**Kick-off: driverless baggage tractor**

A public airport operator is tendering for battery-electric baggage tractors that pull cart trains between terminal and stands without a driver. It is short of drivers at night. Staff must still be able to drive the tractor themselves, with a colleague beside them. We plan for 150 a year.

**Work**
- Tow 25 t, with a drawbar pull of 20 kN.
- Top speed 25 km/h; traction power 22 kW rated.
- Start a full train on a 3 % ramp, and hold it there parked.
- Stop a full train from top speed within 45 m on wet concrete.
- Cover an 8-hour shift, with 15 km under full load, on one charge from the airport's 80 V chargers.

**Fit**
- At most 3.8 m long, 2.1 m wide and 2.6 m high over everything, for the baggage hall's doors.
- Outside turning radius at most 4.6 m, swept by the outermost point.
- At least 120 mm under all rigid parts, for cable covers and ramp edges.
- At most 4.2 t ready for work, for the hall floor.
- The carts' towing eyes take a 30 mm pin, at 330 or 420 mm above the ground. Staff couple them by hand.

**Safety and surroundings**
- People walk close by. The tractor must notice them ahead, beside and behind, and anyone near must be able to stop it. The stop circuit needs performance level d.
- EN 12312-15 and EN ISO 3691-4 apply.
- Outdoors all year, −15 to 40 °C, in rain.
- The tender asks that bearings, seals and tyres be standard sizes sold by several makers.

**Our means**
We have a vehicle works with machining, gear cutting, sheet and plate work, welding, painting and some printing of plastics. Regular suppliers do castings, forgings, mouldings, extrusions, heat treatment, plating, rubber, glass and electronics.

## Design

**What 25 tonnes asks of the wheels**

I take the tractor at 3,700 kg and rolling resistance at 2 %. The full train then needs 28,700 × 9.81 × 0.02 = 5.6 kN on the level and 14.1 kN on the 3 % ramp. The 20 kN pull is a short peak.

The motor is a bought 80 V unit of 22 kW, giving 130 Nm rated, 420 Nm peak and 3,500 rpm. On 330 mm wheels at 95 % efficiency, 20 kN at the wheels needs a reduction of at least 16.5. A speed of 25 km/h allows at most 17.4. I choose 17.09, which gives 20.7 kN peak, 6.4 kN rated and 25.5 km/h.

**Weight where the grip is needed**

A light body would slip. I make the side plates and nose of 15 mm S235, at 118 kg/m²; 3 mm skins would bring only 24. Three flame-cut slabs of about 200 kg each stand behind the rear axle. A single 600 kg block would be awkward to lower past the frame.

With an estimated 57 % of the mass on the rear axle, the wheels carry 20.7 kN, plus 4.1 kN that the pull transfers. A pull of 20 kN then needs a grip of 0.81, which only good dry concrete gives.

**Seventeen to one under a low axle**

One gear pair would need a wheel of 290 teeth against a 17-tooth pinion: 1,160 mm across at module 4. Two stages fit, 20/83 helical and 17/70 spur. A lengthwise motor would need a bevel pair set by shims, so the motor lies across the frame and all reduction gears are cylindrical.

- The gears are hobbed and case-hardened 16MnCr5. Their flanks stay unground, so noise needs a test.
- At peak the layshaft carries 420 × 4.15 = 1,743 Nm. Its 50 mm neck sees 71 MPa of torsion, and R6 radii ease its ends.
- Each half shaft carries 3.6 kNm. Its 36.5 mm neck sees 376 MPa, so it is 42CrMo4 tempered to 45 HRC.
- The case is two sand-cast halves of ductile iron from one pattern, with 2° of draft.
- The axle hangs on four rubber mounts. A torque stay reaches a fifth mount 800 mm ahead. The four hold the axle 73 mm above its centre, so a pull of 20 kN puts 20 × (0.33 + 0.073) / 0.8 = 10 kN on the fifth.

**Where the battery can lie**

Five modules of 16 V and 604 Ah give 48 kWh. Over the rear axle they would help grip, but each is 760 mm long and the rails stand 720 mm apart. Turned lengthwise, only four fit side by side. The battery therefore goes under the bonnet in a folded and welded box, and most of the electronics take the bay under the seats.

**Steering and springing the front**

A welded beam hangs on two leaf springs of five 60 × 8 leaves, 320 N/mm each, with about 41 mm to the bump stops. A rigid front would lift a wheel on uneven joints.

The same column serves driver and computer. Its assist motor gives 4.5 × 18 × 20 × 0.7 = 1,134 Nm at the drop arm. I estimate 600 Nm at each kingpin when turning on the spot. Through a 225 mm knuckle arm and a 209.5 mm drop arm, that is 1,117 Nm. That leaves almost no margin with the wheels straight, and none near full lock, where the inner wheel turns nearly twice as fast as the outer. So the computer should steer only while rolling.

**Stopping the train**

At a wet grip of 0.4, brakes on all wheels give 14.5 kN, and rolling adds 5.6. The 719 kJ at top speed is gone in 36 m. Rear brakes alone would need at least 52 m and miss the target. So there are four discs on two circuits, worked by an electro-hydraulic unit that the pedal can push through.

The motor's parking brake holds 320 × 17.09 / 0.33 = 16.6 kN; the ramp asks for 8.4. Facing downhill, the carts push with 7.4 kN and take 1.5 off the rear tyres. At a grip of 0.4 these then hold only 7.7, so the front discs need parking calipers too.

**Seeing over a long bonnet**

A lidar on the roof mast looks over the traffic. The bonnet's edge hides the ground from it for at least 1.4 m ahead of the tractor. Two more lidars stand in pods at the front corners, one on the tail watches the hitch, and cameras fill in.

A contact edge stands 44 mm ahead of the bumper tube. That is enough only at creeping speed, about 0.15 m/s, and the pods stand some 20 mm further forward. The edge also slants back below them, so bumper and edge must lead the pods by 44 mm over their full width. The lidars must do the real stopping. They act only through the computer, so level d scanners must join the stop circuit; their range caps speed. Five stop buttons, a radio stop and the edge share two channels of a safety relay. Steering stays powered until the train stands.

**Hitch, cab and covers**

Three 25 mm jaws leave two gaps of 65 mm, centred 327.5 and 417.5 mm up. Taken as a beam over 90 mm, the 30 mm pin sees 450 Nm, or 170 MPa, at 20 kN. It is C45, hardened where the eyes bear. An index plunger locks it down or up.

At 150 a year, press tools and moulds would stand idle. Chassis and cab are cut from plate, bar and tube, folded where needed and welded, so shapes stay flat or simply bent. The camera hoods and controller case are printed in PA12. Hubs and discs are sand-cast and turned. Lamps, seats, glass, calipers, sensors and power electronics are bought.

**Cables and cooling**

Rated current is 22,000 / 80 = 275 A, on 95 mm² leads behind a 400 A slow fuse. Power and signal leads pass under the floor in split acetal clamps. Grommets or rubber trim line the main cable openings. Flexible brake hoses lead to the front calipers; their slack at full lock is to be checked. Two tail fans move 240 m³/h, which carries off 1.1 kW at a rise of 14 K.

**Building and servicing**

1. Weld and paint the chassis; fit slabs and hitch.
2. Build both axles aside and lift them in from below.
3. Fit electronics, bumper and battery.
4. Add deck, column, cab, rack, seats and bonnet; wheels go on last.

Each seat lifts off with its hatch to open the electronics bay. The motor's end stands 12 mm from the rail, so it comes out only with the axle. A 120 mm window in the rail reaches its encoder and brake.

**Check against the brief**

The model below lacks the changes called for here, and all of them hold up its release.

- 25 t: met on the level, with 6.4 kN rated against 5.6.
- 20 kN: just missed by calculation. The tractor's own rolling takes 0.73 of the 20.66 kN at the wheels, which leaves 19.9 at the hitch; grip to be tested. The 83-tooth wheel needs 84: 20.66 × 84/83 − 0.73 = 20.2, at 25.2 km/h. This takes an efficiency above 94.2 %, which must be measured.
- 25 km/h: met running light with someone driving (25.2 with the 84-tooth wheel). Driverless, the scanners' range may hold it lower; to be settled when they are chosen. Missed with a full train on rated power, which holds about 13 km/h. Is that enough for the buyer?
- 22 kW: met.
- 3 % ramp: holding met by calculation on dry concrete, missed on wet until the front discs hold too. Starting needs a grip of about 0.6: met on dry concrete, missed on wet at 0.4. Does the buyer accept 14 t there, or want a driven front axle? That alone grips with 14.5 kN where 14.1 are needed, so it must come with ballast: at 4.2 t, 16.5 against 14.3. Motor heat to be tested.
- 45 m stop: 36 m calculated, plus 7 m for each second of delay before the brakes bite; to be tested.
- Shift: 28 kWh for 15 km and 8 for the electronics, of 48; to be tested.
- 80 V charging: met in voltage; plug and charger signals to be tested with the airport's chargers.
- Size: met, at 3.48 m long with the bumper moved, 1.91 m over the mirrors and 2.36 m high.
- Turning: up to 4.2 m over the moved bumper's corners at 40° of inner lock, if the wheels steer true; to be tested.
- Clearance: met at rest, with 145 mm under the gear case. Missed when the front springs reach their bump stops: the stone guard ahead of the front axle then drops from 160 to about 105 mm. It must rise to 190, and sills and bulkhead from 150 to 160.
- Mass: 3.7 t estimated; to be weighed.
- Towing eyes: met at both heights.
- Driver and colleague: met, with two seats. The doorways are open, so rain reaches them.
- Noticing people, level d and both standards: missed until the scanners are in; then to be tested and assessed.
- Weather: to be tested. The battery has no heater, so it must charge indoors in frost. It needs heating mats and a charging lock below 0 °C.
- Standard sizes: met for rolling bearings, shaft seals and tyres; missed for the plain bushes of kingpins and steering column, which we make ourselves, and for the flat gaskets, which are cut to our own shapes. Catalogue bushes must replace ours; do gaskets count for the buyer?
- 150 a year: suited to these processes; capacity not yet proved.

design.py (build123d, millimetres) builds the pieces and their assembly, and ends with product, the parts list, where each made piece names the folder of its shop programs. Its other words: bodies: what moves as one, the first standing still; joins: how the copies of a body hold; joints: a tree, each at 0 in the pose drawn; stops: copies that meet at the end of a range; loops: pins that close a linkage; couples: gears, screws, belts and cables; rolls: how it runs on the floor; cables: drawn only; order: each copy with the way it comes from, and how far; show: about six seconds of the product at work; along: threaded on before the wire is fixed; carries: the load of its use; yearly: how many are made in a year; spec: the ratings, loads, sizes and flows of such a product; drives: what moves each axis. Part 1 of 7:

FILE: design.py
"""Driverless airport baggage tractor, 25 t class. Its sizes count x forward, y left and z up from the ground under the rear axle; HEADING turns it as it stands."""
import functools
import math

from build123d import *


SIDES = (-1, 1)  # right, left: copy 1 is on the right
X, Y, Z = Vector(1, 0, 0), Vector(0, 1, 0), Vector(0, 0, 1)
CUT, VIA = Mode.SUBTRACT, "via"
WASHERS = {6: (6.4, 12, 1.6), 20: (21, 37, 3)}  # ISO 7089: bore, outside, thickness

# ---- Axles and wheels
WHEELBASE, TRACK = 1600, 1110
REAR_R, REAR_W, REAR_RIM = 330, 190, 305  # tyre 7.00-12
FRONT_R, FRONT_W, FRONT_RIM = 290, 170, 254  # tyre 6.50-10
WHEEL_FACE, WHEEL_DISC, HUB_FLANGE = 590, 8, 18  # y of the face that the wheel bears on
REAR_PCD, FRONT_PCD, STUDS, WHEEL_COLLAR = 190, 145, 6, 34  # the nuts' collars put 150 MPa on the discs
REAR_HUB_D, FRONT_HUB_D = 150, 110

# ---- Chassis
HALF, SKIN = 680, 15
INNER = HALF - SKIN
EDGE_BREAK, SCREW_HOLE_MOST = 0.3, 22  # on the cut edges of large pieces that a hand meets, and round holes wider than a screw's; small pieces are tumbled
TAIL_X, NOSE_X, SEAM_X, CORNER_X, CORNER_Y, NOSE_R = -590, 2545, 2230, 2350, 420, 60
SILL_Z, SKIRT_Z, TAIL_Z, WAIST_Z, WAIST_X = 150, 250, 655, 1080, -365
NOSE_LOW, NOSE_TOP, COWL_X, COWL_SILL = 340, 918, 1024, 1032
FLOOR_Z, PLATE, STEP_X, DOOR_X = 540, 8, 466, 885
DECK_Z, DECK_X, DECK_T, HIP_X = 860, 377, 8, 240
DECK_OPENING, HATCH_T, HATCH_SEAL = (-250, 325, 25, 345), 5, 2  # to the electronics: one under each of the hatches that carry the seats
HATCH_Z = DECK_Z + HATCH_SEAL + HATCH_T
REAR_ARCH = [(-465, SKIRT_Z), (-420, 525), (-280, 738), (195, 738), (355, 520), (445, SILL_Z)]
FRONT_ARCH = [(1250, SILL_Z), (1250, 440), (1415, 660), (1795, 660), (1915, 445), (2110, NOSE_LOW)]
REAR_LINER = [(-476, SKIRT_Z + 10), (-431, 530), (-287, 748), (201, 748), (365, 524), (452, SILL_Z + 20)]
SLOTS_LONG, SLOTS_SHORT, SLOT_W, SLOT_Z = (-195, -130, 130, 195), (-65, 0, 65), 18, (730, 790, 862)
SILL_COVER, SILL_T, SILL_OPENING = (450, 1235, 165, 528), 2, (560, 1090, 240, 450)
FLAP, FLAP_OPENING, FLAP_HINGE = (1120, 1312, 700, 830), (1175, 1280, 715, 815), (1320, 765)
RAIL_T, REAR_RAIL_Y, FRONT_RAIL_Y, FRONT_RAIL_Z = 20, 370, 190, 478  # frame rails
BULKHEAD = [(1225, SILL_Z), (1225, 620), (1040, 805), (1040, 1020)]  # its front face
TRAY_Z, TAIL_T, TAIL_PANEL_T, LINER_T = 680, 40, 12, 6  # battery tray, rear plates and arch liners
CROSS_X, CROSS, SHELF_Z = (-250, 370), 40, 568  # cross members and the electronics shelf on them
SLAB, SLABS, SLAB_Z, LEDGE_L = (710, 460, 80), 3, 190, 285  # counterweights: lowered onto two ledges and pushed back to the rear plate
BELLY_X, BELLY_Z, BELLY_T = (560, 1210), 170, 10  # guard plate under the rails
GUARD_X, GUARD_Z, GUARD_HALF = 2130, (160, 255), (245, 320)  # stone guard ahead of the steering axle
HITCH_X, HITCH_BASE_T, JAW_T, JAW_Z, HITCH_PIN_D, HITCH_LIFT = -700, 20, 25, (270, 360, 450), 30, 200
COLLAR_D, COLLAR_H, COLLAR_PIN, HITCH_HOLE = 52, 24, 8, 32  # the pin drops freely through jaws that are only welded in line
GUIDE_W, HITCH_GROOVE, PLUNGER_THREAD, PLUNGER_TRAVEL = 90, (21, 8.5), 26, 8  # a plunger locks the pin down or up, in grooves of that diameter and width

# ---- Cab and bonnet
CAB_T, CAB_GAP, ROOF_Z, ROOF_FRONT, ROOF_BACK, RAKE = 3, 3, 1987, 745, -260, 14
SCREEN_FOOT, SCREEN_SEAM, COWL_Z, POST, POST_X, HEADER_H, DOOR_TOP_X = 1290, -100, 1216, 50, -125, 40, 698
SCREEN_SIZE = (588, 614, -135, -655, 50)  # half widths above and below, top and bottom along the panel, corner radius
BACKLIGHT_SIZE = (545, 545, -130, -620, 60)
GASKET_W, GASKET_WEB, GASKET_LIP, GLASS_T = 24, 6, 5, 6  # H-section rubber: one groove takes the steel's edge and the other the glass, each 9 deep
GLASS_Z = [(s * GLASS_T - CAB_T) / 2 for s in SIDES]  # inner and outer face, from the outside of the skin
CAB_FEET = [(950, COWL_SILL + CAB_GAP), (POST_X, WAIST_Z + CAB_GAP)]  # x and underside of the feet
MOUNT_Y, MOUNT_H = 595, 30  # rubber cab mounts
DASH = [(912, 1282), (870, 1282), (800, 1150), (800, 1110)]
SWITCH_HOLE = 22.3  # IEC 60947-5-1
BONNET_X, BONNET_FALL, BONNET_BROW, BONNET_T, SHOULDER, SEAL_H = 1032, 7.5, 2400, 2, 55, 14
BONNET_HALF, BROW_HALF, BONNET_GRIP = HALF - 3, 480, (1625, 1072)
HINGE_Y, HINGE_UP, BONNET_OPEN, COWL_SCREW_Y = 380, 12, 50, 555
STRUT_Y, STRUT_FOOT, STRUT_HEAD, STRUT_TUBE = 630, (1645, 790), (1395, 1110), 377  # gas struts on levers of 214 to 379: 50 N lifts the bonnet, 60 N pulls it down
LATCH_Y, LATCH_REACH, LATCH_SWING, LATCH_SCREW_Z, STRIKER_UP = SLOTS_LONG[2], 45, 18, 890, 50  # bonnet latch, lifted through a slot of the grille
MIRROR_POST, MIRROR_Y, MIRROR_Z, MIRROR_SIZE, MIRROR_ROD = (866, 697, 1420), 870, 1368, (60, 165, 258), 12
WIPER_AT, WIPER_ARM, WIPER_BLADE = (310, -55), (-285, -120), 400
SEAT_Y, SEAT_TRAVEL = 320, 150  # the seats stand at the back of their slides: over their travel the pedals lie 800 to 1000 from the foot of the backrest
SEAT_RUNNER, SLIDE_Y, SLIDE_W, SLIDE_H = (-180, 80), 170, 40, 26  # ends of the runners, and the rails that they move in
GRAB_HANDLE, BONNET_HANDLE, STRIKER = (([(0, -y, 0), (0, -y, h), (0, y, h), (0, y, 0)], d, 25) for y, h, d in ((90, 55, 12), (75, 50, 10), (36, 60, 10)))  # centre line, rod, bend radius

# ---- Driverless kit
RACK_X, RACK_Y, RACK_Z, RACK_W, RACK_H, RACK_FOOT = (-340, 750), 665, 2005, 50, 25, (-125, 620)
RACK_PAD_Y, RACK_PAD_D = 380, 40
ANTENNA, MAST_X, MAST_H, MAST_BASE, MAST_TOP, MAST_T = (45, 570), 290, 255, 200, 130, 4
LIDAR_D, LIDAR_H, LIDAR_PIN = 103, 72, 44.5
POD, POD_Z, POD_T, POD_R, POD_FOOT = (2500, 715), (840, 955), 8, 95, (870, 55)
POD_LIDAR, POD_POST, POST_FLARE = 35, (58, 92), (28, 54)  # the lidar stands so far out of the floor's middle; the post behind it lies in the body's own shadow, so it sees along the nose and along the flank
POD_ROOF = [(2365, 728), (2482, 572), (2535, 612), (2575, 690), (2680, 705), (2680, 755), (2560, 800), (2385, 800)]
POD_TRIM = (4, 8, 20)  # round the roof's edge: outside it, over it, high
BUMPER_PATH, BUMPER_Z, BUMPER_D, BUMPER_R, BUMPER_T, GUSSET_Y = [(2180, 696), (2400, 696), (2605, 490)], 350, 25, 110, 10, (-390, -290, 290, 390)
EDGE_H, CARRIER_T, EDGE_RAIL, EDGE_RUBBER = 25, 4, 10, 45  # the safety edge stands 44 ahead of the tube; from 0.15 m/s it switches in 6 and the train stops in 26 more, 31 when wet
EDGE_Z = BUMPER_Z - (BUMPER_D + EDGE_H) / 2
HEADLAMP_Z, HEADLAMP_H, HEADLAMP_ENDS, LAMP_FLANGE, LAMP_RIBS = 750, 140, (2300, 382), (12, 6), (-42, 0, 42)  # it wraps round the corner, to screws at that x on the flank and that y on the nose; its flange's margin and thickness
PLACARD, PLACARD_T, MOULDING, MOULDING_X, MOULDING_Z = (930, 106, 512), 2, (16, 4), 1950, 655
PROJECTOR_D, WORK_LAMP_DIP = 56, 15  # the headlamps shine straight ahead, the tail lamps level, the work lamp down
CAMERA, NOSE_CAMERA_Z, SIDE_CAMERA = 44, 835, (-208, 1840)
HOOD_R, HOOD_T, HOOD_BOSS = 10, 3, 12  # the side cameras' hoods: rounded edge; wall and screw bosses
NOSE_STOP, STOP_COLLAR = (2252, 970), 56  # a stop button on each cheek of the bonnet
REAR_STOP = (610, -760)  # and one at each rear corner of the cab
BONNET_LEAD, CLIP_X, CLIP_Y, CLIP_H = (1215, 540), (200, 600, 1000), (-500, 0, 500), 6  # under the bonnet their lead runs forward and then across, in clips

# ---- Drive axle, all
CASE_Y, CASE_W, CASE_R, CASE_WALL, CASE_RIM, CASE_FLOOR, CASE_BOSS = 120, 125, 150, 14, (185, 16), 108, 88  # the wall feeds the rim, and is over two thirds of its 20 as cast
CASE_BOLT_R = 174
FIRST_M, MOTOR_TEETH, FIRST_TEETH, FIRST_AT, FIRST_CENTRES = 3, 20, 83, (-82, -42), 162
HELIX = math.degrees(math.acos(FIRST_M * (MOTOR_TEETH + FIRST_TEETH) / 2 / FIRST_CENTRES))  # 17.5 degrees: the fast stage runs at 11.5 m/s
FINAL_M, LAY_TEETH, FINAL_TEETH, FINAL_AT = 4, 17, 70, (-22, 42)
BACKLASH, SPLINE_PLAY, SPLINE_M, MOTOR_SPLINE, LAY_SPLINE, SHAFT_SPLINE = 0.2, 0.1, 2, 14, 28, 21
NECK_R = 6  # at both ends of every run-out for the hob
LAY_NECK = (50, 12)  # diameter and floor of the layshaft's run-out: 147 MPa of bending and 71 of torsion at peak torque, 300 together in the notch
LAY_SHOULDER, JOURNAL_FILLET = (52, 2.5), 1  # diameter and fillet on the pinion's other side, and the fillet under each bearing's chamfer
LAY_X = FINAL_M * (LAY_TEETH + FINAL_TEETH) / 2
MOTOR_X = LAY_X + FIRST_CENTRES
CASE_END, CASE_CORNER = MOTOR_X + 82, 40  # inside, at the motor's end
RATIO = FIRST_TEETH / MOTOR_TEETH * FINAL_TEETH / LAY_TEETH  # 17.09: 3500 rpm is 25.5 km/h; at 95%, 420 Nm is 20.7 kN and 130 Nm is 6.4 kN, where the full train rolls on 5.6
CUP_SEAT, SHIM, TUBE_PILOT, MOTOR_PILOT, TIGHT = 112, 1, 80, 100, 0.03  # SHIM: chosen at assembly to set the bearings; TIGHT: interference at their rings
BEVEL_M, SIDE_TEETH, PLANET_TEETH, DIFF_AT, DIFF_BACK, DIFF_BORE, DIFF_D, DIFF_FLANGE, DIFF_PIN = 6, 16, 10, 23, 45, 116, 150, 204, 22
PLANET_BACK, PLANET_WASHER, SIDE_WASHER, SEAT_CUTTER = 56, (22.2, 40, 3), (60.2, 78, 2), 16  # bronze thrust washers: bore, outside, thickness; 9 and 13 MPa at peak torque
DIFF_LID_T, DIFF_LID_HUB, DIFF_LID_FILLET, TRUNNION_FILLET = 17, 74, 6, 1.5  # the lid's hub carries its bearing past the first wheel, whose teeth clear the fillet by 2
OIL_HOLE, OIL_LEVEL, WHEEL_PIN = 13, 20, (12, 36)  # the oil stands OIL_LEVEL under the axle's centre; four spring pins carry 18 kNm from the final wheel into the cup
MOTOR_R, ROTOR_R, MOTOR_FLANGE_R, MOTOR_RATED, MOTOR_PEAK = 130, 80, 160, 130, 420  # Nm at 275 A and at 900 A
TUBE_D, TUBE_BORE, TUBE_END, TUBE_FLANGE, TUBE_SPIGOT, TUBE_PLAY = 95, 48, 616, (190, 20), 8, 0.04
REAR_HUB, REAR_CONES, REAR_DISC_R, DRIVE_FLANGE = (470, 620), (484, 599), 125, 26
SADDLE_W, SADDLE_Z, SADDLE_X = 90, (50, 95), 120
ISOLATOR, ISOLATOR_D, ISOLATOR_SPIGOT, ISOLATOR_SLEEVE, ISOLATOR_WASHER = 14, 90, 50, 32, 6  # the rubber bears 1 MPa at rest and about 2.3 at full pull
STAY_X, STAY_T, STAY_FOOT, STAY_TIP = 800, 20, (-95, 50), -55  # torque stay: 8.1 kNm is 10 kN at its mount; its foot and its own end count from there
MOTOR_WINDOW = 120  # in the rails, to the encoder and the parking brake
DISC_T, DISC_PILOT = 14, 3
BEARINGS = {  # ISO 355: bore, outside, width, cone width, cup width, grams
    30206: (30, 62, 17.25, 16, 14, 230), 30208: (40, 80, 19.75, 18, 16, 420), 30211: (55, 100, 22.75, 21, 18, 700),
    30212: (60, 110, 23.75, 22, 19, 880), 30308: (40, 90, 25.25, 23, 20, 730)}

# ---- Steering axle and steering, all
KINGPIN_Y, KINGPIN_D, KNUCKLE, LUG_T, BUSH_D, BUSH_FLANGE = 440, 30, (80, -35, 34), 25, 36, 3.9
CASTER, SPINDLE_FILLET = 2, 1.5  # axle and springs lean back together: 10 of trail
KINGPIN_SHIM = (30.2, 42, 1)  # chosen at assembly, from 0.2 to 1.8, for 0.2 of end play
LOCK_STOP, LOCK_GROOVE = 42, (2, 11)  # the angle at which a knuckle meets its stop; depth and width of the kingpin's groove
BEAM, BEAM_HALF = (60, 100, 8), 355
BEAM_Z = FRONT_R + BUSH_FLANGE + 1
BEAM_TOP = BEAM_Z + BEAM[1] / 2
FRONT_HUB, FRONT_CONES, FRONT_DISC_R, SPINDLE_END = (60, 180), (74, 157.25), 100, 170  # from the kingpin outward
ARM_T, BALL_W, BALL_SPACER = 20, 21, 6
TIE_ARM, DRAG_ARM = (170, math.degrees(math.atan2(KINGPIN_Y, WHEELBASE))), (225, 3)  # length, and angle inboard: the tie rod's points at the middle of the rear axle
LEAF_W, LEAF_T, LEAVES, LEAF_EYE, LEAF_SLIPPER, LEAF_CAMBER, HANGER_Z, KEEPER_Z = 60, 8, 5, 360, -315, 22, 422, 380
SECOND_LEAF, LEAF_STEP = 290, 60  # from the centre bolt to each end of the second leaf, and how much shorter each next one is there
HANGER_W, HANGER_T, SLEEVE_L, HANGER_SHIM = 80, 8, 62, (17, 24, 1)  # the sleeves enter with 2 of play; two shims, chosen at assembly from 0.5 to 1.5, then fill it
ROLLER_SLEEVE, ROLLER_BORE, ROLLER_L = (16.5, 22), 22.25, 61  # the bolt clamps only the sleeve, and the greased roller turns on it
DAMPER_X, DAMPER_Y, DAMPER_FOOT, DAMPER_LUG, BUMP_STOP_H = 1675, 95, 275, 45, 40
SECTOR, WORM_Z, STEERING_RATIO, ASSIST_RATIO, STEER = (1165, 100), 450, 20, 18, (-36, 39)
HANDWHEEL, HANDWHEEL_D, COLUMN_TILT, ASSIST_AT, ASSIST_TOP, SQUARE = (605, 320, 1350), 380, 30, 250, 145, 15
SHAFT_SQUARE = 14.9  # the steering shaft's ends, for the square bores of assist unit and handwheel; a spring pin and a screw then hold them fast
GEAR_PLATE, BRACKET_T = 10, 15  # plates that carry the steering gear and the assist unit
COLUMN_JOINT, COLUMN_PIN = (55, 192), (5, 28)  # ends of the double joint along the column; the spring pin that holds the steering shaft in
PINCH_X, PINCH_HALF, PINCH_SLIT, SECTOR_PLAY = -32, 24, 2, 0.02  # the drop arm's bolt closes its hub on the spline
PEDAL_X, PEDAL_BODY = 710, 110  # the treadles' pivots, and from there to the cylinder or sensor under each
PEDALS = [(PEDAL_X, 160), (PEDAL_X, 20)]  # brake, accelerator

# ---- Battery and electronics, all
BOX_X, BOX_HALF, BOX_H, BOX_T = (1330, 2330), 435, 265, 4
RIM_W, LID_T, LID_GAP, LID_FOAM = 30, 3, 1.6, (14, 2.4)  # washers keep LID_GAP, which squeezes the foam by a third
MODULE, MODULES, MODULE_PITCH, MODULE_X, POLE_Y = (174, 760, 215), 5, 176, 1530, 340
POLE_H, BUSBAR, BOOT_T, LID_HANDLE_Y = 10, (MODULE_PITCH + 40, 40, 5), 3, 380  # boots cover every busbar, lug and pole bolt down to the modules' tops
DISCONNECT_AT = (-120, 850)
BOARD, BOARD_HOLES, BOARD_UP, BOARD_PORTS, PORT_Z = (140, 90, 1.6), (130, 80), 10, (-42, -14, 14, 42), 18
CONTROLLER_SIZE, CONTROLLER_H, CONTROLLER_WALL, CONTROLLER_RIM, COVER_SEAL, PORT_ENDS = (174, 130), 44, 3, 11, 1.5, (-15, 8)
EAR, RIVET_HEAD = 6, 0.6  # thickness of the mounting ears of bought units, and of a rivet nut's head
FAN, FAN_HOLE = 150, 116
LOOM_Z, CLAMP_X, CLAMP_T, CLAMP_CAP = 485, (560, 900), 20, 15
LOOMS = {"plus": (-35, 18), "buffer": (-62, 12), "dashboard": (-82, 8), "stop loop": (-100, 5), "dash stop": (-109, 5), "front": (-120, 10), "minus": (-146, 18)}  # y and diameter under the floor


# ======== Features ========

def at(point, axis=Z, x=None):
    return Plane(Vector(point), x_dir=x, z_dir=axis).location


def side(y):
    """The plane at y, drawn in x and z; it faces right."""
    return Plane.XZ.offset(-y)


def ring(count, radius, z=0, start=0, flip=False):
    return [Rot(0, 0, start + 360 * k / count) * Pos(radius, 0, z) * Rot(180 * flip, 0, 0) for k in range(count)]


def grid(a, b, z=0):
    return [Pos(i * a / 2, j * b / 2, z) for i in (SIDES if a else (0,)) for j in (SIDES if b else (0,))]


def within(frames, seats):
    return [frame * seat for frame in frames for seat in seats]


def corners(u0, u1, v0, v1):
    return [(u0, v0), (u1, v0), (u1, v1), (u0, v1)]


def mirrored(half):
    """An outline from the half that lies on the plus side of its first axis."""
    return [*half, *[(u, -v, *mark) for u, v, *mark in reversed(half) if v]]


def prism(plane, points, depth, r=0, mode=Mode.ADD):
    with BuildSketch(plane) as sketch:
        Polygon(*points, align=None)
        if r:
            fillet(sketch.vertices(), r)
    extrude(sketch.sketch, depth, dir=plane.z_dir, mode=mode)


def block(x0, x1, y0, y1, z0, z1, r=0, mode=Mode.ADD):
    prism(Plane.XY.offset(z0), corners(x0, x1, y0, y1), z1 - z0, r, mode)


def turned(profile, place=Location(), arc=360, mode=Mode.ADD):
    """Revolves (radius, z) points about the z axis of place. A point marked VIA lies on an arc between its neighbours."""
    with BuildSketch(Plane(place * Rot(0, 0, -arc / 2 * (arc < 360)) * Rot(90, 0, 0))) as sketch:
        with BuildLine():
            for a, b, c in zip(profile, [*profile[1:], *profile[:1]], [*profile[2:], *profile[:2]]):
                if VIA in b:
                    ThreePointArc(a, b[:2], c)
                elif VIA not in a and a != b:
                    Line(a, b)
        make_face()
    revolve(sketch.sketch, Axis(place), arc, mode=mode)


def pegs(seats, d, z0, z1, mode=Mode.ADD):
    with Locations(*[seat * Pos(0, 0, (z0 + z1) / 2) for seat in seats]):
        Cylinder(d / 2, abs(z1 - z0), mode=mode)


def peg(d, z0, z1, mode=Mode.ADD):
    pegs([Location()], d, z0, z1, mode)


def holes(seats, d, depth):
    """Holes under the seats of screws, down to depth."""
    pegs(seats, d, 0, -depth, CUT)


PITCH = {3: 0.5, 4: 0.7, 5: 0.8, 6: 1, 8: 1.25, 10: 1.5, 12: 1.75, 16: 2, 20: 2.5}
TAP_DRILL = {3: 2.5, 4: 3.3, 5: 4.2, 6: 5, 8: 6.8, 10: 8.5, 12: 10.2, 16: 14, 20: 17.5}


def tapped(seats, d, depth):
    """Blind threads down to depth, drilled three pitches further."""
    r, end = TAP_DRILL[d] / 2, depth + 3 * PITCH[d]
    for seat in seats:
        turned([(0, 0), (d / 2, 0), (d / 2, -depth), (r, -depth), (r, -end), (0, -end - r / math.tan(math.radians(59)))], seat, mode=CUT)


def hexagon(across, z0, z1, mode=Mode.ADD, turn=0):
    with BuildSketch(Plane.XY.offset(z0)) as sketch:
        RegularPolygon(across / 2, 6, major_radius=False, rotation=turn)
    extrude(sketch.sketch, z1 - z0, mode=mode)


def box_section(w, h, wall, length):
    """Rectangular tube along z, from 0."""
    with BuildSketch() as sketch:
        RectangleRounded(w, h, 1.5 * wall)
        RectangleRounded(w - 2 * wall, h - 2 * wall, 0.5 * wall, mode=CUT)
    extrude(sketch.sketch, length)


def centre_line(points, radius):
    with BuildLine() as path:
        FilletPolyline(*points, radius=radius)
    return path.wire()


def bent(points, d, radius, wall=0):
    """Rod or tube through points, with bends of that radius."""
    with BuildSketch(Plane(points[0], z_dir=Vector(points[1]) - Vector(points[0]))) as sketch:
        Circle(d / 2)
        if wall:
            Circle(d / 2 - wall, mode=CUT)
    sweep(sketch.sketch, centre_line(points, radius))


def strip(points, y0, y1):
    """The panels of a strip that runs through (x, z) points."""
    return [[(a[0], y0, a[1]), (b[0], y0, b[1]), (b[0], y1, b[1]), (a[0], y1, a[1])] for a, b in zip(points, points[1:])]


def wall_strip(points, z0, z1):
    """The panels of an upright strip that runs through (x, y) points."""
    return [[(*a, z0), (*b, z0), (*b, z1), (*a, z1)] for a, b in zip(points, points[1:])]


def fold(panels, t, r, metal):
    """Folded sheet. Panels are sharp-cornered outlines of one side; the metal lies toward `metal` from the first.
    Each is bent, at inside radius r, from the first earlier panel that it borders; other common edges are open seams."""
    panels = [[Vector(p) for p in panel] for panel in panels]
    sides = lambda panel: list(zip(panel, panel[1:] + panel[:1]))
    normal = lambda panel: sum((a.cross(b) for a, b in sides(panel)), Vector()).normalized()
    if normal(panels[0]).dot(Vector(metal)) > 0:
        panels[0].reverse()
    meets = []
    for j, panel in enumerate(panels):
        common = [(i, a, b) for i in range(j) for a, b in sides(panels[i]) if a in panel and b in panel]
        if common and common[0][1:] in sides(panel):
            panel.reverse()
        meets += [(i, j, a, b, k == 0) for k, (i, a, b) in enumerate(common)]
    normals, bends = [normal(panel) for panel in panels], []
    for i, j, a, b, is_bend in meets:
        along = (b - a).normalized()
        inward = normals[i].cross(along), along.cross(normals[j])
        angle, outside = normals[i].get_angle(normals[j]), inward[1].dot(normals[i]) < 0
        back = (r * is_bend + t * outside) * math.tan(math.radians(angle / 2)) + 0.2 * (not is_bend)
        for k, way in zip((i, j), inward):
            depth = lambda p: (p - a).dot(way) - back
            panels[k] = [v for p, q in sides(panels[k]) for v in [p] * (depth(p) >= 0) + ([p + (q - p) * (depth(p) / (depth(p) - depth(q)))] if depth(p) * depth(q) < 0 else [])]
        if is_bend:
            bends.append((i, j, a, b, along, inward, angle, outside, back))
    solids = [Solid.extrude(Face(Wire.make_polygon(panel)), n * -t) for panel, n in zip(panels, normals)]
    ends = [p for bend in bends for p in bend[2:4]]
    for i, j, a, b, along, inward, angle, outside, back in bends:
        spans = [[(p - a).dot(along) for p in panels[k] if abs((p - a).dot(way) - back) < 1e-5] for k, way in zip((i, j), inward)]
        start, n = a + inward[0] * back, normals[i]
        p = start + along * (max(map(min, spans)) + t * (ends.count(a) > 1))
        q = start + along * (min(map(max, spans)) - t * (ends.count(b) > 1))
        axis = Axis(start - n * (r + t), along) if outside else Axis(start + n * r, -along)
        solids.append(Solid.revolve(Face(Wire.make_polygon([p, q, q - n * t, p - n * t])), angle, axis))
    add(solids[0].fuse(*solids[1:], tol=1e-4))


def cut_edges(blank, t):
    """Where the two sides of a plate, flat or folded, meet its outline and its openings other than screw holes."""
    broad = [face for face in blank.faces() if 2 * face.area / sum(edge.length for edge in face.edges()) > t]
    edges = [edge for face in broad for wire in face.wires() if len(wire.edges()) > 1 or wire.edge().radius > SCREW_HOLE_MOST / 2 for edge in wire.edges()]
    return [edge for edge in edges if sum(edge.is_same(other) for other in edges) == 1]


def deburred(blank, t, where=lambda edge: True):
    with BuildPart() as part:
        add(blank)
        chamfer([edge for edge in cut_edges(part.part, t) if where(edge)], EDGE_BREAK)
    return part.part


def meet(a, b, c):
    """The point that three planes share."""
    return sum((q.z_dir.cross(s.z_dir) * p.origin.dot(p.z_dir) for p, q, s in ((a, b, c), (b, c, a), (c, a, b))), Vector()) / a.z_dir.dot(b.z_dir.cross(c.z_dir))


def flank(module, teeth, backlash, tip=1.0, root=1.25, steps=4, helix=0):
    """(radius, angle from the tooth's middle) up one involute flank of 20 degrees, seen along the axis."""
    pitch, alpha = module * teeth / 2 / cos(helix), math.atan(tan(20) / cos(helix))
    base, involute = pitch * math.cos(alpha), lambda a: math.tan(a) - a
    half = (math.pi * pitch / teeth - backlash) / (2 * pitch) + involute(alpha)
    low, high = max(base, pitch - root * module), pitch + tip * module
    radii = [low + (high - low) * (k / steps) ** 1.5 for k in range(steps + 1)]
    return [(pitch - root * module, half)] * (base > pitch - root * module) + [(r, half - involute(math.acos(base / r))) for r in radii]


def toothed(module, teeth, backlash, tip=1.0, root=1.25, steps=4):
    """The outline of a gear or spline, with a tooth on +x."""
    points = flank(module, teeth, backlash, tip, root, steps)
    tooth = [(r, -a) for r, a in points] + points[::-1]
    return [(r * math.cos(a + 2 * math.pi * k / teeth), r * math.sin(a + 2 * math.pi * k / teeth)) for k in range(teeth) for r, a in tooth]


def gear_teeth(module, teeth, z0, z1, backlash=BACKLASH, heel=0, helix=0):
    """An involute gear or spline between two heights, with a tooth on +x half way up; heel: what the hob leaves in the corners of the root; helix: + is right-handed."""
    points, edges = flank(module, teeth, backlash, helix=helix), []
    root, half = points[0]
    points = [(root, half + heel / root), (root + heel, half), *points[1:]] if heel else points
    undercut = len(points) - 5
    spot = lambda r, a, k: Vector(r * math.cos(a + 2 * math.pi * k / teeth), r * math.sin(a + 2 * math.pi * k / teeth), z0)
    for k in range(teeth):
        up, down = [spot(r, -a, k) for r, a in points], [spot(r, a, k) for r, a in points]
        edges += [Edge.make_spline(run[undercut:]) for run in (up, down)] + [Edge.make_line(*run[j:j + 2]) for run in (up, down) for j in range(undercut)]
        edges += [Edge.make_line(up[-1], down[-1]), Edge.make_line(down[0], spot(points[0][0], -points[0][1], k + 1))]
    if helix:
        twist = math.degrees(2 * (z1 - z0) * sin(helix) / module / teeth)
        add(Solid.extrude_linear_with_rotation(Rot(0, 0, -twist / 2) * Face(Wire(edges)), (0, 0, z0), (0, 0, z1 - z0), twist), clean=False)
    else:
        extrude(Face(Wire(edges)), z1 - z0, dir=Z, clean=False)


def spline_bore(teeth, play=SPLINE_PLAY):
    return toothed(SPLINE_M, teeth, -play, tip=1.2, root=0.75, steps=3 if play == SPLINE_PLAY else 6)


# ======== Frames of reference, and the seats of screws ========

sin, cos, tan = (lambda a, f=f: f(math.radians(a)) for f in (math.sin, math.cos, math.tan))
TAIL_IN, BULKHEAD_X = TAIL_X + TAIL_T, BULKHEAD[0][0]
PLAN = mirrored([(SEAM_X, HALF), (CORNER_X, HALF), (NOSE_X, CORNER_Y)])
CORNER_WAY = Vector(HALF - CORNER_Y, NOSE_X - CORNER_X).normalized()


def on_corner(s, z, along=0):
    """On the swept corner of the nose, facing out, y up; along counts outboard from its middle."""
    out, run = Vector(CORNER_WAY.X, s * CORNER_WAY.Y), Vector(-CORNER_WAY.Y, s * CORNER_WAY.X)
    return at(Vector((NOSE_X + CORNER_X) / 2, s * (HALF + CORNER_Y) / 2, z) + run * along, out, run * s)


def on_slope(a, b, s):
    """At a on the slope from a up or down to b, facing forward (s = 1) or back; x across, y up the slope."""
    run = Vector(b[0] - a[0], 0, b[1] - a[1]).normalized() * (1 if b[1] > a[1] else -1)
    return at((a[0], 0, a[1]), (Y * s).cross(run), Y * s)


def on_side(s, x, z, y=HALF):
    return at((x, s * y, z), Y * s, X * -s)


def hinge_leaf(place):
    return [place * Pos(0, y, 0) for y in (28, 56)]


SCREEN_X = ROOF_FRONT + (ROOF_Z - SCREEN_FOOT) * tan(RAKE)
CAB_FRONT = [(ROOF_FRONT, ROOF_Z), (SCREEN_X, SCREEN_FOOT), (COWL_X, COWL_Z), (COWL_X, COWL_SILL + CAB_GAP)]
SCREEN = on_slope(CAB_FRONT[0], CAB_FRONT[1], 1)
COWL = on_slope(CAB_FRONT[2], CAB_FRONT[1], 1)
COWL_BAR = COWL * Pos(0, 0, BONNET_T - CAB_T) * Rot(0, 0, 90)
BACK = on_slope((ROOF_BACK, ROOF_Z), (WAIST_X, WAIST_Z + CAB_GAP), -1)
TAIL = on_slope((TAIL_X, TAIL_Z), (WAIST_X, WAIST_Z), -1)
RISER = on_slope((STEP_X, FLOOR_Z + 3), (DECK_X, DECK_Z), 1)
FASCIA = on_slope(DASH[2], DASH[1], -1)
LID = at((BONNET_X, 0, COWL_Z), (sin(BONNET_FALL), 0, cos(BONNET_FALL)), (cos(BONNET_FALL), 0, -sin(BONNET_FALL)))
BONNET_AXIS = Vector(COWL_X + 7, 0, COWL_Z + HINGE_UP)
BONNET_TIP = (NOSE_X - 4, NOSE_TOP + SEAL_H)
BROW = on_slope(BONNET_TIP, (BONNET_BROW, COWL_Z - (BONNET_BROW - BONNET_X) * tan(BONNET_FALL)), 1)
STRIKER_AT = BROW * Pos(LATCH_Y, STRIKER_UP, -BONNET_T) * Rot(180, 0, 90)
STRIKER_BAR = (STRIKER_AT * Pos(0, 0, STRIKER[0][1][2])).position
LATCH_PULL = (STRIKER_BAR - BONNET_AXIS).cross(Y).normalized()  # the way the striker leaves; the hook's pivot lies on this line, so a pull can't open it
LATCH = at(STRIKER_BAR - LATCH_PULL * LATCH_REACH, -Y, Y.cross(LATCH_PULL))  # x forward, y toward the striker
PILLAR_Y = HALF - CAB_T - POST / 2
RACK_TOP = RACK_Z + RACK_H
RACK_BARS = [RACK_X[0] + RACK_W / 2, ANTENNA[0], MAST_X - 120, MAST_X + 120]
MAST = Pos(MAST_X, 0, RACK_TOP + RIVET_HEAD)

REAR = [at((0, 0, REAR_R), Y * s, X) for s in SIDES]  # z runs outboard from the middle of the tractor
AXLE = Pos(WHEELBASE, 0, FRONT_R) * Rot(0, -CASTER, 0) * Pos(-WHEELBASE, 0, -FRONT_R)  # the steering axle's sizes count as if it stood level
AHEAD, UP = AXLE.x_axis.direction, AXLE.z_axis.direction
FRONT = [AXLE * at((WHEELBASE, s * KINGPIN_Y, FRONT_R), Y * s, X) for s in SIDES]  # z runs outboard from the kingpin
REAR_CALIPERS = [frame * Rot(0, 0, 180 - 20 * s) for frame, s in zip(REAR, SIDES)]  # behind the axle and below the saddle's bolts
KINGPINS = [AXLE * Pos(WHEELBASE, s * KINGPIN_Y, BEAM_Z) for s in SIDES]
CASE = at((0, CASE_Y, REAR_R), Y, X)
HALVES = [CASE * Rot(180, 0, 0), CASE]
LAY, MOTOR, DIFF = CASE * Pos(LAY_X, 0, 0), CASE * Pos(MOTOR_X, 0, 0), CASE * Pos(0, 0, DIFF_AT)
CASE_FACE = [CASE_W + s * CASE_Y for s in SIDES]  # where each axle tube starts
FLIP = Rot(180, 0, 0)
AXLE_SEAT_Z = REAR_R + SADDLE_Z[1] + ISOLATOR
SADDLE_T, STAY_Y = SADDLE_Z[1] - SADDLE_Z[0], CASE_Y + CASE_W + STAY_T / 2
STAY_SEAT = Pos(STAY_X, STAY_Y, FLOOR_Z - PLATE - JAW_T)
AXLE_MOUNTS = [*[Pos(x * SADDLE_X, s * REAR_RAIL_Y, AXLE_SEAT_Z) for s in SIDES for x in SIDES], STAY_SEAT]  # on the undersides of the frame's seats
MOUNT_STACK = SADDLE_T + 2 * ISOLATOR
COLUMN_WAY = Vector(-sin(COLUMN_TILT), 0, cos(COLUMN_TILT))
COLUMN_L = (HANDWHEEL[2] - WORM_Z) / cos(COLUMN_TILT)
COLUMN = at(Vector(HANDWHEEL) - COLUMN_WAY * COLUMN_L, COLUMN_WAY, Y)  # z runs up the column from the steering gear
WORM, WORM_L = at((COLUMN.position.X, SECTOR[1], WORM_Z), Y), HANDWHEEL[1] - SECTOR[1]
ASSIST = COLUMN * Pos(0, 0, ASSIST_AT)
ASSIST_MOTOR = ASSIST * at((60, -52, 0), X)
COLUMN_PIN_AT = at((COLUMN_PIN[1] / 2, 0, ASSIST_AT + ASSIST_TOP - 12), X, Y)
JOINT_SCREW = at((-SQUARE / 2 - 10, 0, COLUMN_JOINT[0] + 15), -X)


def arm_end(s, arm, z):
    return (AXLE * Pos(WHEELBASE - arm[0] * cos(arm[1]), s * (KINGPIN_Y - arm[0] * sin(arm[1])), z)).position


BALL_OFF = ARM_T / 2 + BALL_SPACER + BALL_W / 2
TIE_BALLS = [arm_end(s, TIE_ARM, FRONT_R - BALL_OFF) for s in SIDES]
DRAG_BALLS = [arm_end(-1, DRAG_ARM, FRONT_R + BALL_OFF)]
DRAG_BALLS.append(Vector(DRAG_BALLS[0].X, SECTOR[1], DRAG_BALLS[0].Z))
DROP_Z = DRAG_BALLS[1].Z - BALL_OFF
DROP_ARM, PINCH = Pos(*SECTOR, DROP_Z), at((PINCH_X, PINCH_HALF, 0), Y, X)
BALLS = [at(p, -UP, Y * -s) for p, s in zip(TIE_BALLS, SIDES)] + [at(p, way, Y * -s) for p, way, s in zip(DRAG_BALLS, (UP, Z), SIDES)]
SPRING_TOP = BEAM_TOP + LEAVES * LEAF_T
SPRINGS = [AXLE * Pos(WHEELBASE, s * FRONT_RAIL_Y, 0) for s in SIDES]
HANGERS = [AXLE * at((WHEELBASE + x, s * FRONT_RAIL_Y, z), Y * s, X) for x, z in ((LEAF_EYE, HANGER_Z), (LEAF_SLIPPER, HANGER_Z), (LEAF_SLIPPER, KEEPER_Z)) for s in SIDES]  # eyes, rollers, keepers
DAMPER_AT, DAMPER_HEAD = (AXLE * Pos(DAMPER_X, 0, DAMPER_FOOT)).position, TRAY_Z - PLATE - DAMPER_LUG
MODULE_AT = [Pos(MODULE_X + k * MODULE_PITCH, 0, TRAY_Z + BOX_T) for k in range(MODULES)]
POLES = [place * Pos(0, s * POLE_Y, MODULE[2] + POLE_H) for place in MODULE_AT for s in SIDES]
CONTROLLER, ROOF_BOX = Pos(-120, 70, SHELF_Z), Pos(40, -480, ROOF_Z)
FLAP_AXIS = Vector(FLAP_HINGE[0], -HALF - 8, FLAP_HINGE[1])
WIPER = SCREEN * Pos(*WIPER_AT)
PANEL_SWITCHES = [FASCIA * Pos(u, 75) for u in (-150, -410, -200, -250, -350, -300, -570)]  # key, direction, lights, wiper, indicators, horn, reset
DASH_STOP, REAR_STOPS, NOSE_STOPS = FASCIA * Pos(-500, 75), [BACK * Pos(-s * REAR_STOP[0], REAR_STOP[1]) for s in SIDES], [on_side(s, *NOSE_STOP, BONNET_HALF) for s in SIDES]
STOP_BUTTONS = [DASH_STOP, *REAR_STOPS, *NOSE_STOPS]
UNDER_LID = LID * Pos(0, 0, -BONNET_T)
CLIPS = within([UNDER_LID], [Pos(x, BONNET_LEAD[1]) * FLIP for x in CLIP_X] + [Pos(BONNET_LEAD[0], y) * Rot(180, 0, 90) for y in CLIP_Y])
CAMERAS = [at((NOSE_X - SKIN - CAMERA, 0, NOSE_CAMERA_Z), X, Y), *[on_side(s, *SIDE_CAMERA) for s in SIDES], *[Pos(2430, s * 745, POD_Z[1] + POD_T) for s in SIDES]]
POD_AXIS, POD_FEET = Vector(*POD) + CORNER_WAY * POD_LIDAR, [on_corner(s, *POD_FOOT) for s in SIDES]
LIDARS = [MAST * Pos(0, 0, MAST_H + MAST_T), *[Pos(POD_AXIS.X, s * POD_AXIS.Y, POD_Z[0] + POD_T) for s in SIDES]]
HEADLAMPS = [on_corner(s, HEADLAMP_Z, -8) * Rot(0, 0, 90 - 90 * s) for s in SIDES]  # x runs outboard
PROJECTOR = Pos(48, 0, -4) * Rot(0, -CORNER_WAY.get_angle(X), 0)
TAIL_LAMPS, FANS = ([TAIL * Pos(s * u, v) for s in SIDES] for u, v in ((500, 200), (135, 140)))
TAIL_LEAN = TAIL.z_axis.direction.get_angle(-X)

UNITS = {  # bought units on two or four ears: place, length, width, height
    "Inverter": (Pos(200, -210, SHELF_Z), 300, 230, 95), "Contactor": (Pos(290, 0, SHELF_Z), 80, 60, 100),
    "Converter": (Pos(210, 256, SHELF_Z), 240, 170, 70), "Computer": (Pos(-125, -200, SHELF_Z), 220, 200, 90),
    "Navigation unit": (Pos(-120, 260, SHELF_Z), 110, 80, 45), "Buffer battery": (Pos(1420, 560, TRAY_Z), 260, 150, 175),
    "Front junction box": (Pos(2180, -555, TRAY_Z), 160, 110, 60), "Horn": (Pos(2400, 200, TRAY_Z), 90, 90, 50), "Charge contactor": (Pos(1420, -590, TRAY_Z), 80, 60, 100),
    "Safety relay": (Pos(130, 105, SHELF_Z), 110, 104, 60), "Main relay": (Pos(1730, 555, TRAY_Z), 100, 104, 60), "Steering relay": (Pos(1940, 555, TRAY_Z), 80, 70, 60),
    "Battery manager": (at((1385, 200, TRAY_Z + BOX_T), Z, Y), 200, 80, 60), "Main fuse": (at((1385, -260, TRAY_Z + BOX_T), Z, Y), 130, 50, 50),
    "Brake unit": (at((820, RAIL_T / 2 - REAR_RAIL_Y, 380), Y, X), 240, 130, 120),
    "Reversing alarm": (TAIL * Pos(-290, 200), 80, 60, 45), "Work lamp": (TAIL * Pos(0, 400), 130, 70, 20), "Rear lidar": (TAIL * Pos(0, 280), 100, 100, 30),
    "Brake reservoir": (at((BULKHEAD[2][0], 450, 910), X, Y), 110, 100, 70), "Brake release": (RISER * Pos(0, 240), 50, 50, 25), "Radio stop": (TAIL * Pos(320, 200), 110, 90, 45)}


def ear_seats(name):
    _, length, width, _ = UNITS[name]
    return grid(length + 24, width - 30 if width > 140 else 0, EAR)


def unit_seats(*names):
    return [UNITS[name][0] * seat for name in names for seat in ear_seats(name)]


SHELF_UNITS = ["Inverter", "Contactor", "Converter", "Computer", "Navigation unit", "Safety relay"]
TRAY_UNITS, BOX_UNITS, TAIL_UNITS = ["Buffer battery", "Front junction box", "Horn", "Charge contactor", "Main relay", "Steering relay"], ["Battery manager", "Main fuse"], ["Reversing alarm", "Work lamp", "Rear lidar", "Radio stop"]
FAN_SCREWS = grid(FAN - 20, FAN - 20, EAR)
CASE_RING = [Pos(*p) for p in mirrored([(CASE_END + CASE_BOLT_R - CASE_R, 55), (CASE_END + 5, CASE_R + 5), *[(x, CASE_BOLT_R) for x in (MOTOR_X - 35, MOTOR_X / 2, 0)],
                                        (-CASE_BOLT_R * cos(45), CASE_BOLT_R * sin(45)), (-CASE_BOLT_R, 0)])]
CASE_DOWELS = [Pos(MOTOR_X / 4, CASE_BOLT_R), Pos(3 * MOTOR_X / 4, -CASE_BOLT_R)]
CASE_PLUGS = [Pos(LAY_X + 70, y, CASE_W) for y in (-110, OIL_LEVEL, 120)]  # filler, level, drain
TUBE_RING, MOTOR_RING, DIFF_RING = ring(6, 76), grid(100, 270), ring(8, 89, start=22.5)
OIL_RING, WHEEL_PIN_RING = ring(8, 46.5), ring(4, 89, start=45)
STAY_HOLES = within([Pos(MOTOR_X, 0)], grid(100, 250) + grid(0, 250))
DRIVE_RING, REAR_DISC_RING, FRONT_DISC_RING = ring(10, 65), ring(6, 65, start=30), ring(8, 47.5, start=22.5)
CALIPER_PLATE, REAR_CALIPER, FRONT_CALIPER = 20, (436, 112), (30, 88)  # inboard face and radius of the bolts
WEIGHT_RODS, HITCH_BOLTS = ([at((x, s * y, z), -X) for s in SIDES for z in (290, 500)] for x, y in ((TAIL_X, 260), (TAIL_X - HITCH_BASE_T, 125)))
WEIGHT_ENDS = WEIGHT_RODS + within(WEIGHT_RODS, [Pos(0, 0, -TAIL_T - SLABS * SLAB[2]) * FLIP])
HEADLAMP_HOLES = within([p for s in SIDES for p in (on_side(s, HEADLAMP_ENDS[0], HEADLAMP_Z), at((NOSE_X, s * HEADLAMP_ENDS[1], HEADLAMP_Z), X, Y))], grid(0, HEADLAMP_H - 2 * LAMP_FLANGE[0], LAMP_FLANGE[1]))
BLOCK_HOLES, COLUMN_RING = grid(0, 56), ring(3, 42, start=90)
ASSIST_HOLES = [at((-70, y, z), -X) for y in (-35, 35) for z in (-22, 22)]
GEAR_HOLES = [at((BULKHEAD_X - PLATE, SECTOR[1] + y, WORM_Z + z), X) for y in (-52, 18) for z in (-50, 40)]
SEAT_HOLES, PEDAL_HOLES = grid(300, 2 * SLIDE_Y), [Pos(-30, 0, 10), Pos(190, 0, 10)]
SEATS = [Pos(110, s * SEAT_Y, HATCH_Z) for s in SIDES]
FLAP_LEAVES = [on_side(-1, FLAP_HINGE[0] + x, FLAP_HINGE[1] + z, HALF + 5) for x in (14, -16) for z in (-28, 28)]
SOCKET = on_side(-1, 1228, 765, 600)
DISCONNECT = at((BOX_X[0], *DISCONNECT_AT), -X, Y)
LATCH_HOLES = [at((NOSE_X - SKIN, LATCH_Y + y, LATCH_SCREW_Z), -X) for y in (-24, 24)]
MIRROR_HOLES = [on_side(s, MIRROR_POST[0] - 25, MIRROR_POST[2] + z, HALF - CAB_T) for s in SIDES for z in (15, 65)]
RIM_TOP, RIM_MIDDLE, RIM_SIZE = TRAY_Z + BOX_H, sum(BOX_X) / 2, (BOX_X[1] - BOX_X[0] + 2 * RIM_W, 2 * (BOX_HALF + RIM_W))
RIM_HOLES = [Pos(RIM_MIDDLE + i * (RIM_SIZE[0] - 20) / 4, j * (RIM_SIZE[1] - 20) / 4, RIM_TOP) for i in range(-2, 3) for j in range(-2, 3) if 2 in (abs(i), abs(j))]
CLAMP_HOLES = [Pos(0, y, 0) for y in (-170, -12)]
LOOM_SEATS = [Pos(x, 0, LOOM_Z - CLAMP_CAP) * p * FLIP for x in CLAMP_X for p in CLAMP_HOLES]
BOX_GLANDS = [(-30, 725), (-160, 912), (60, 905), (-405, 912), (290, 800)]  # plus, minus, the charging leads, signals
GROMMETS = {  # hole, wall, and the seats of its copies
    "Battery grommet": (24, BOX_T, [at((BOX_X[0], y, z), -X) for y, z in BOX_GLANDS]),
    "Plate grommet": (30, PLATE, [Pos(2440, 0, TRAY_Z), at((1098, 570, 747), (1, 0, 1)), at((1180, LOOMS["dashboard"][0], FLOOR_Z - PLATE), -Z), at((1098, 214, 747), (1, 0, 1))]),
    "Nose grommet": (25, SKIN, within(POD_FEET, [Pos(0, 0, -SKIN) * FLIP])),
    "Camera grommet": (10, CAB_T, [on_side(s, SIDE_CAMERA[0], SIDE_CAMERA[1] - 38) for s in SIDES]),
    "Roof grommet": (40, CAB_T, [Pos(105, -400, ROOF_Z + CAB_T)]), "Deck grommet": (60, DECK_T, [Pos(-250, -590, DECK_Z)]), "Seat grommet": (16, HATCH_T, SEATS),
    "Rail grommet": (60, RAIL_T, [at((x, s * y + RAIL_T / 2, z), Y) for x, y, z in ((-330, REAR_RAIL_Y, 800), (1480, FRONT_RAIL_Y, 560)) for s in SIDES]),
    "Cowl grommet": (10, CAB_T, [at((COWL_X, 250, 1185), X)]), "Post grommet": (12, MAST_T, within(POD_FEET, [Pos(0, -4, POD_POST[1] + MAST_T)])),
    "Pod grommet": (12, POD_T, [place * Pos(-34, 0) for place in CAMERAS[3:]])}
PORTS = [CONTROLLER * at((u, s * CONTROLLER_SIZE[1] / 2, PORT_Z), Y * s) for s in SIDES for u in BOARD_PORTS]
CONTROLLER_OPENING = [size - 2 * CONTROLLER_RIM for size in CONTROLLER_SIZE]
COVER_SCREWS = [Pos(i * (CONTROLLER_SIZE[0] - CONTROLLER_RIM) / 2, j * (CONTROLLER_SIZE[1] - CONTROLLER_RIM) / 2, CONTROLLER_H + COVER_SEAL + CONTROLLER_WALL) for i in (-1, 0, 1) for j in SIDES]
CABLE_WAYS = {  # face of the plate, size and corner radius of the opening that an edge trim lines
    "Bulkhead trim": (at((BULKHEAD_X, -90, 455), X, Y), (160, 110), 20), "Tray trim": (Pos(1277.5, -90, TRAY_Z), (75, 160), 20), "Shelf trim": (Pos(140, -45, SHELF_Z), (100, 60), 15)}
BATTERY_VENT = at((BOX_X[0], 100, 890), -X)
EDGE_LINE = [Vector(x, y, EDGE_Z) for x, y in mirrored(BUMPER_PATH)]
EDGE_BACKS = [at((a + b) / 2, (b - a).cross(Z), b - a) * Pos(0, 0, CARRIER_T / 2) for a, b in zip(EDGE_LINE, EDGE_LINE[1:])]  # behind the middle of each leg of the carrier
EDGE_SCREWS = [p for back, span in zip(EDGE_BACKS, (80, 150, 520, 150, 80)) for p in within([back], grid(span, 0))]

FASTENERS = {  # standard part, and the seats of its copies. Axle and steering screws are 10.9, the rest 8.8; all take medium threadlocker unless they have a lock nut, and thread sealant through the roof and the gear case
    "Weight rod": ("ROD M20x330", within(WEIGHT_RODS, [Pos(0, 0, 25)])),
    "Weight washer": ("ISO7089 M20", WEIGHT_ENDS + HITCH_BOLTS),
    "Weight nut": ("ISO4032 M20", within(WEIGHT_ENDS, [Pos(0, 0, WASHERS[20][2])])),
    "Hitch bolt": ("ISO4017 M20x60", within(HITCH_BOLTS, [Pos(0, 0, WASHERS[20][2])])),
    "Belly bolt": ("ISO4017 M10x25", [at((x, s * REAR_RAIL_Y, BELLY_Z - BELLY_T), -Z) for s in SIDES for x in (BELLY_X[0] + 35, sum(BELLY_X) / 2, BELLY_X[1] - 35)]),
    "Case screw": ("ISO4762 M10x30", within([CASE * Pos(0, 0, CASE_RIM[1])], CASE_RING)),
    "Case dowel": ("ISO2338 10x24", within([CASE * Pos(0, 0, -12)], CASE_DOWELS)),
    "Tube bolt": ("ISO4017 M12x35", within([h * Pos(0, 0, CASE_W + TUBE_FLANGE[1]) for h in HALVES], TUBE_RING)),
    "Motor bolt": ("ISO4017 M12x30", within([HALVES[0] * Pos(MOTOR_X, 0, CASE_W + 14)], MOTOR_RING)),
    "Pinion screw": ("ISO4017 M10x25", [MOTOR * Pos(0, 0, FIRST_AT[1] + 7)]),
    "Differential screw": ("ISO4762 M12x90", within([CASE * Pos(0, 0, FINAL_AT[1] + 12)], DIFF_RING)),

    "Drive screw": ("ISO4762 M10x50", within([r * Pos(0, 0, REAR_HUB[1] + DRIVE_FLANGE + 4) for r in REAR], DRIVE_RING)),
    "Rear disc screw": ("ISO4762 M10x25", [r * Pos(0, 0, REAR_HUB[0] + DISC_PILOT - DISC_T) * p * FLIP for r in REAR for p in REAR_DISC_RING]),
    "Front disc screw": ("ISO4762 M8x25", [f * Pos(0, 0, FRONT_HUB[0] + DISC_PILOT - DISC_T) * p * FLIP for f in FRONT for p in FRONT_DISC_RING]),
    "Rear caliper bolt": ("ISO4017 M12x35", [r * Pos(REAR_CALIPER[1], 0, REAR_CALIPER[0] - CALIPER_PLATE) * p * FLIP for r in REAR_CALIPERS for p in BLOCK_HOLES]),
    "Front caliper bolt": ("ISO4017 M12x35", [f * Pos(FRONT_CALIPER[1], 0, FRONT_CALIPER[0] - CALIPER_PLATE) * p * FLIP for f in FRONT for p in BLOCK_HOLES]),
    "Saddle bolt": ("ISO4017 M20x100", within(AXLE_MOUNTS, [Pos(0, 0, -MOUNT_STACK - ISOLATOR_WASHER) * FLIP])),
    "Stay bolt": ("ISO4017 M12x35", within([CASE * Pos(0, 0, CASE_W + STAY_T)], STAY_HOLES)),
    "Wheel nut": ("DIN6923 M16", within(REAR, ring(STUDS, REAR_PCD / 2, WHEEL_FACE + WHEEL_DISC)) + within(FRONT, ring(STUDS, FRONT_PCD / 2, WHEEL_FACE - KINGPIN_Y + WHEEL_DISC))),
    "Kingpin lock": ("ISO4026 M10x25", [f * at((KNUCKLE[0] / 2 - LOCK_GROOVE[0], 0, 0), X) for f in FRONT]),
    "Ball bolt": ("ISO4017 M16x45", within(BALLS, [Pos(0, 0, BALL_W / 2)])),
    "Link nut": ("ISO4035 M16", within(BALLS, [at((40, 0, 0), -X)])),
    "Clamp nut": ("ISO7040 M12", within(SPRINGS, grid(BEAM[0] + 12, 80, SPRING_TOP + 12))),
    "Spring bolt": ("ISO4017 M16x100", within(HANGERS, [Pos(0, 0, HANGER_W / 2)])),
    "Spring nut": ("ISO7040 M16", within(HANGERS, [Pos(0, 0, -HANGER_W / 2) * FLIP])),
    "Gear bolt": ("ISO4017 M12x35", within(GEAR_HOLES, [Pos(0, 0, PLATE + GEAR_PLATE)])),
    "Drop arm bolt": ("ISO4017 M10x25", [at((*SECTOR, DROP_Z - ARM_T / 2 - 5), -Z)]),
    "Pinch bolt": ("ISO4017 M10x65", [DROP_ARM * PINCH]),
    "Pinch nut": ("ISO7040 M10", [DROP_ARM * PINCH * Pos(0, 0, -2 * PINCH_HALF) * FLIP]),
    "Assist bolt": ("ISO4017 M8x30", [ASSIST * p * Pos(0, 0, BRACKET_T) for p in ASSIST_HOLES]),
    "Column screw": ("ISO4762 M8x20", within([ASSIST * Pos(0, 0, 40 + PLATE)], COLUMN_RING)),
    "Joint screw": ("ISO4026 M8x10", [COLUMN * JOINT_SCREW]),
    "Handwheel screw": ("ISO7380 M8x20", [COLUMN * Pos(0, 0, COLUMN_L - 45)]),
    "Pedal screw": ("ISO4762 M8x20", [Pos(*p, FLOOR_Z) * h for p in PEDALS for h in PEDAL_HOLES]),
    "Shelf screw": ("ISO4762 M6x16", [Pos(x, y, SHELF_Z) for x in CROSS_X for y in (-340, 340)]),
    "Unit screw": ("ISO4762 M6x12", unit_seats(*SHELF_UNITS, *TRAY_UNITS, *TAIL_UNITS, "Brake unit") + within([CONTROLLER], grid(BOARD[0] + 60, 0, EAR))),
    "Box unit screw": ("ISO4762 M6x16", unit_seats(*BOX_UNITS)),
    "Module screw": ("ISO4762 M8x20", within(MODULE_AT, grid(0, MODULE[1] + 40, PLATE))),
    "Pole bolt": ("ISO4017 M8x16", within(POLES, [Pos(0, 0, 5)])),
    "Lid screw": ("ISO7380 M6x12", within(RIM_HOLES, [Pos(0, 0, LID_GAP + LID_T)])),
    "Lid washer": ("ISO7089 M6", RIM_HOLES),
    "Loom washer": ("ISO7089 M6", LOOM_SEATS),
    "Loom screw": ("ISO4762 M6x70", within(LOOM_SEATS, [Pos(0, 0, WASHERS[6][2])])),
    "Board screw": ("TAPPING 2.9x9.5", within([CONTROLLER], grid(*BOARD_HOLES, BOARD_UP + BOARD[2]))),
    "Cover screw": ("TAPPING 2.9x13", within([CONTROLLER], COVER_SCREWS)),
    "Socket screw": ("ISO4762 M6x12", within([SOCKET], grid(70, 0, EAR))),
    "Deck screw": ("ISO7380 M8x25", [Pos(-300, s * REAR_RAIL_Y, DECK_Z) for s in SIDES] + [RISER * Pos(s * REAR_RAIL_Y, 60) for s in SIDES]),
    "Seat bolt": ("ISO4017 M8x16", [s * Pos(0, 0, -HATCH_T) * h * FLIP for s in SEATS for h in SEAT_HOLES]),
    "Hatch screw": ("ISO7380 M8x16", [Pos(x, s * y, HATCH_Z) for s in SIDES for x, y in ((-268, 45), (-268, 500), (340, 45), (340, 575))]),
    "Cab bolt": ("ISO4017 M10x16", [Pos(x, s * MOUNT_Y, z + PLATE) for x, z in CAB_FEET for s in SIDES]),
    "Sill screw": ("ISO7380 M10x16", [on_side(s, x, z, HALF + 2) for s in SIDES for x in (485, 1180) for z in (205, 478)]),
    "Flap screw": ("ISO7380 M5x12", FLAP_LEAVES),
    "Flap nut": ("ISO7040 M5", within(FLAP_LEAVES[2:], [Pos(0, 0, -5) * FLIP])),
    "Latch screw": ("ISO4762 M6x12", within(LATCH_HOLES, [Pos(0, 0, 5)])),
    "Hinge screw": ("ISO7380 M6x16", [p for s in SIDES for p in hinge_leaf(COWL * Pos(s * HINGE_Y, 0, 6))] + [p for s in SIDES for p in hinge_leaf(LID * Pos(0, s * HINGE_Y, 6) * Rot(0, 0, -90))]),
    "Cowl screw": ("ISO7380 M10x12", within([COWL * Pos(0, 62)], grid(2 * COWL_SCREW_Y, 0))),
    "Headlamp screw": ("ISO7380 M6x16", HEADLAMP_HOLES),
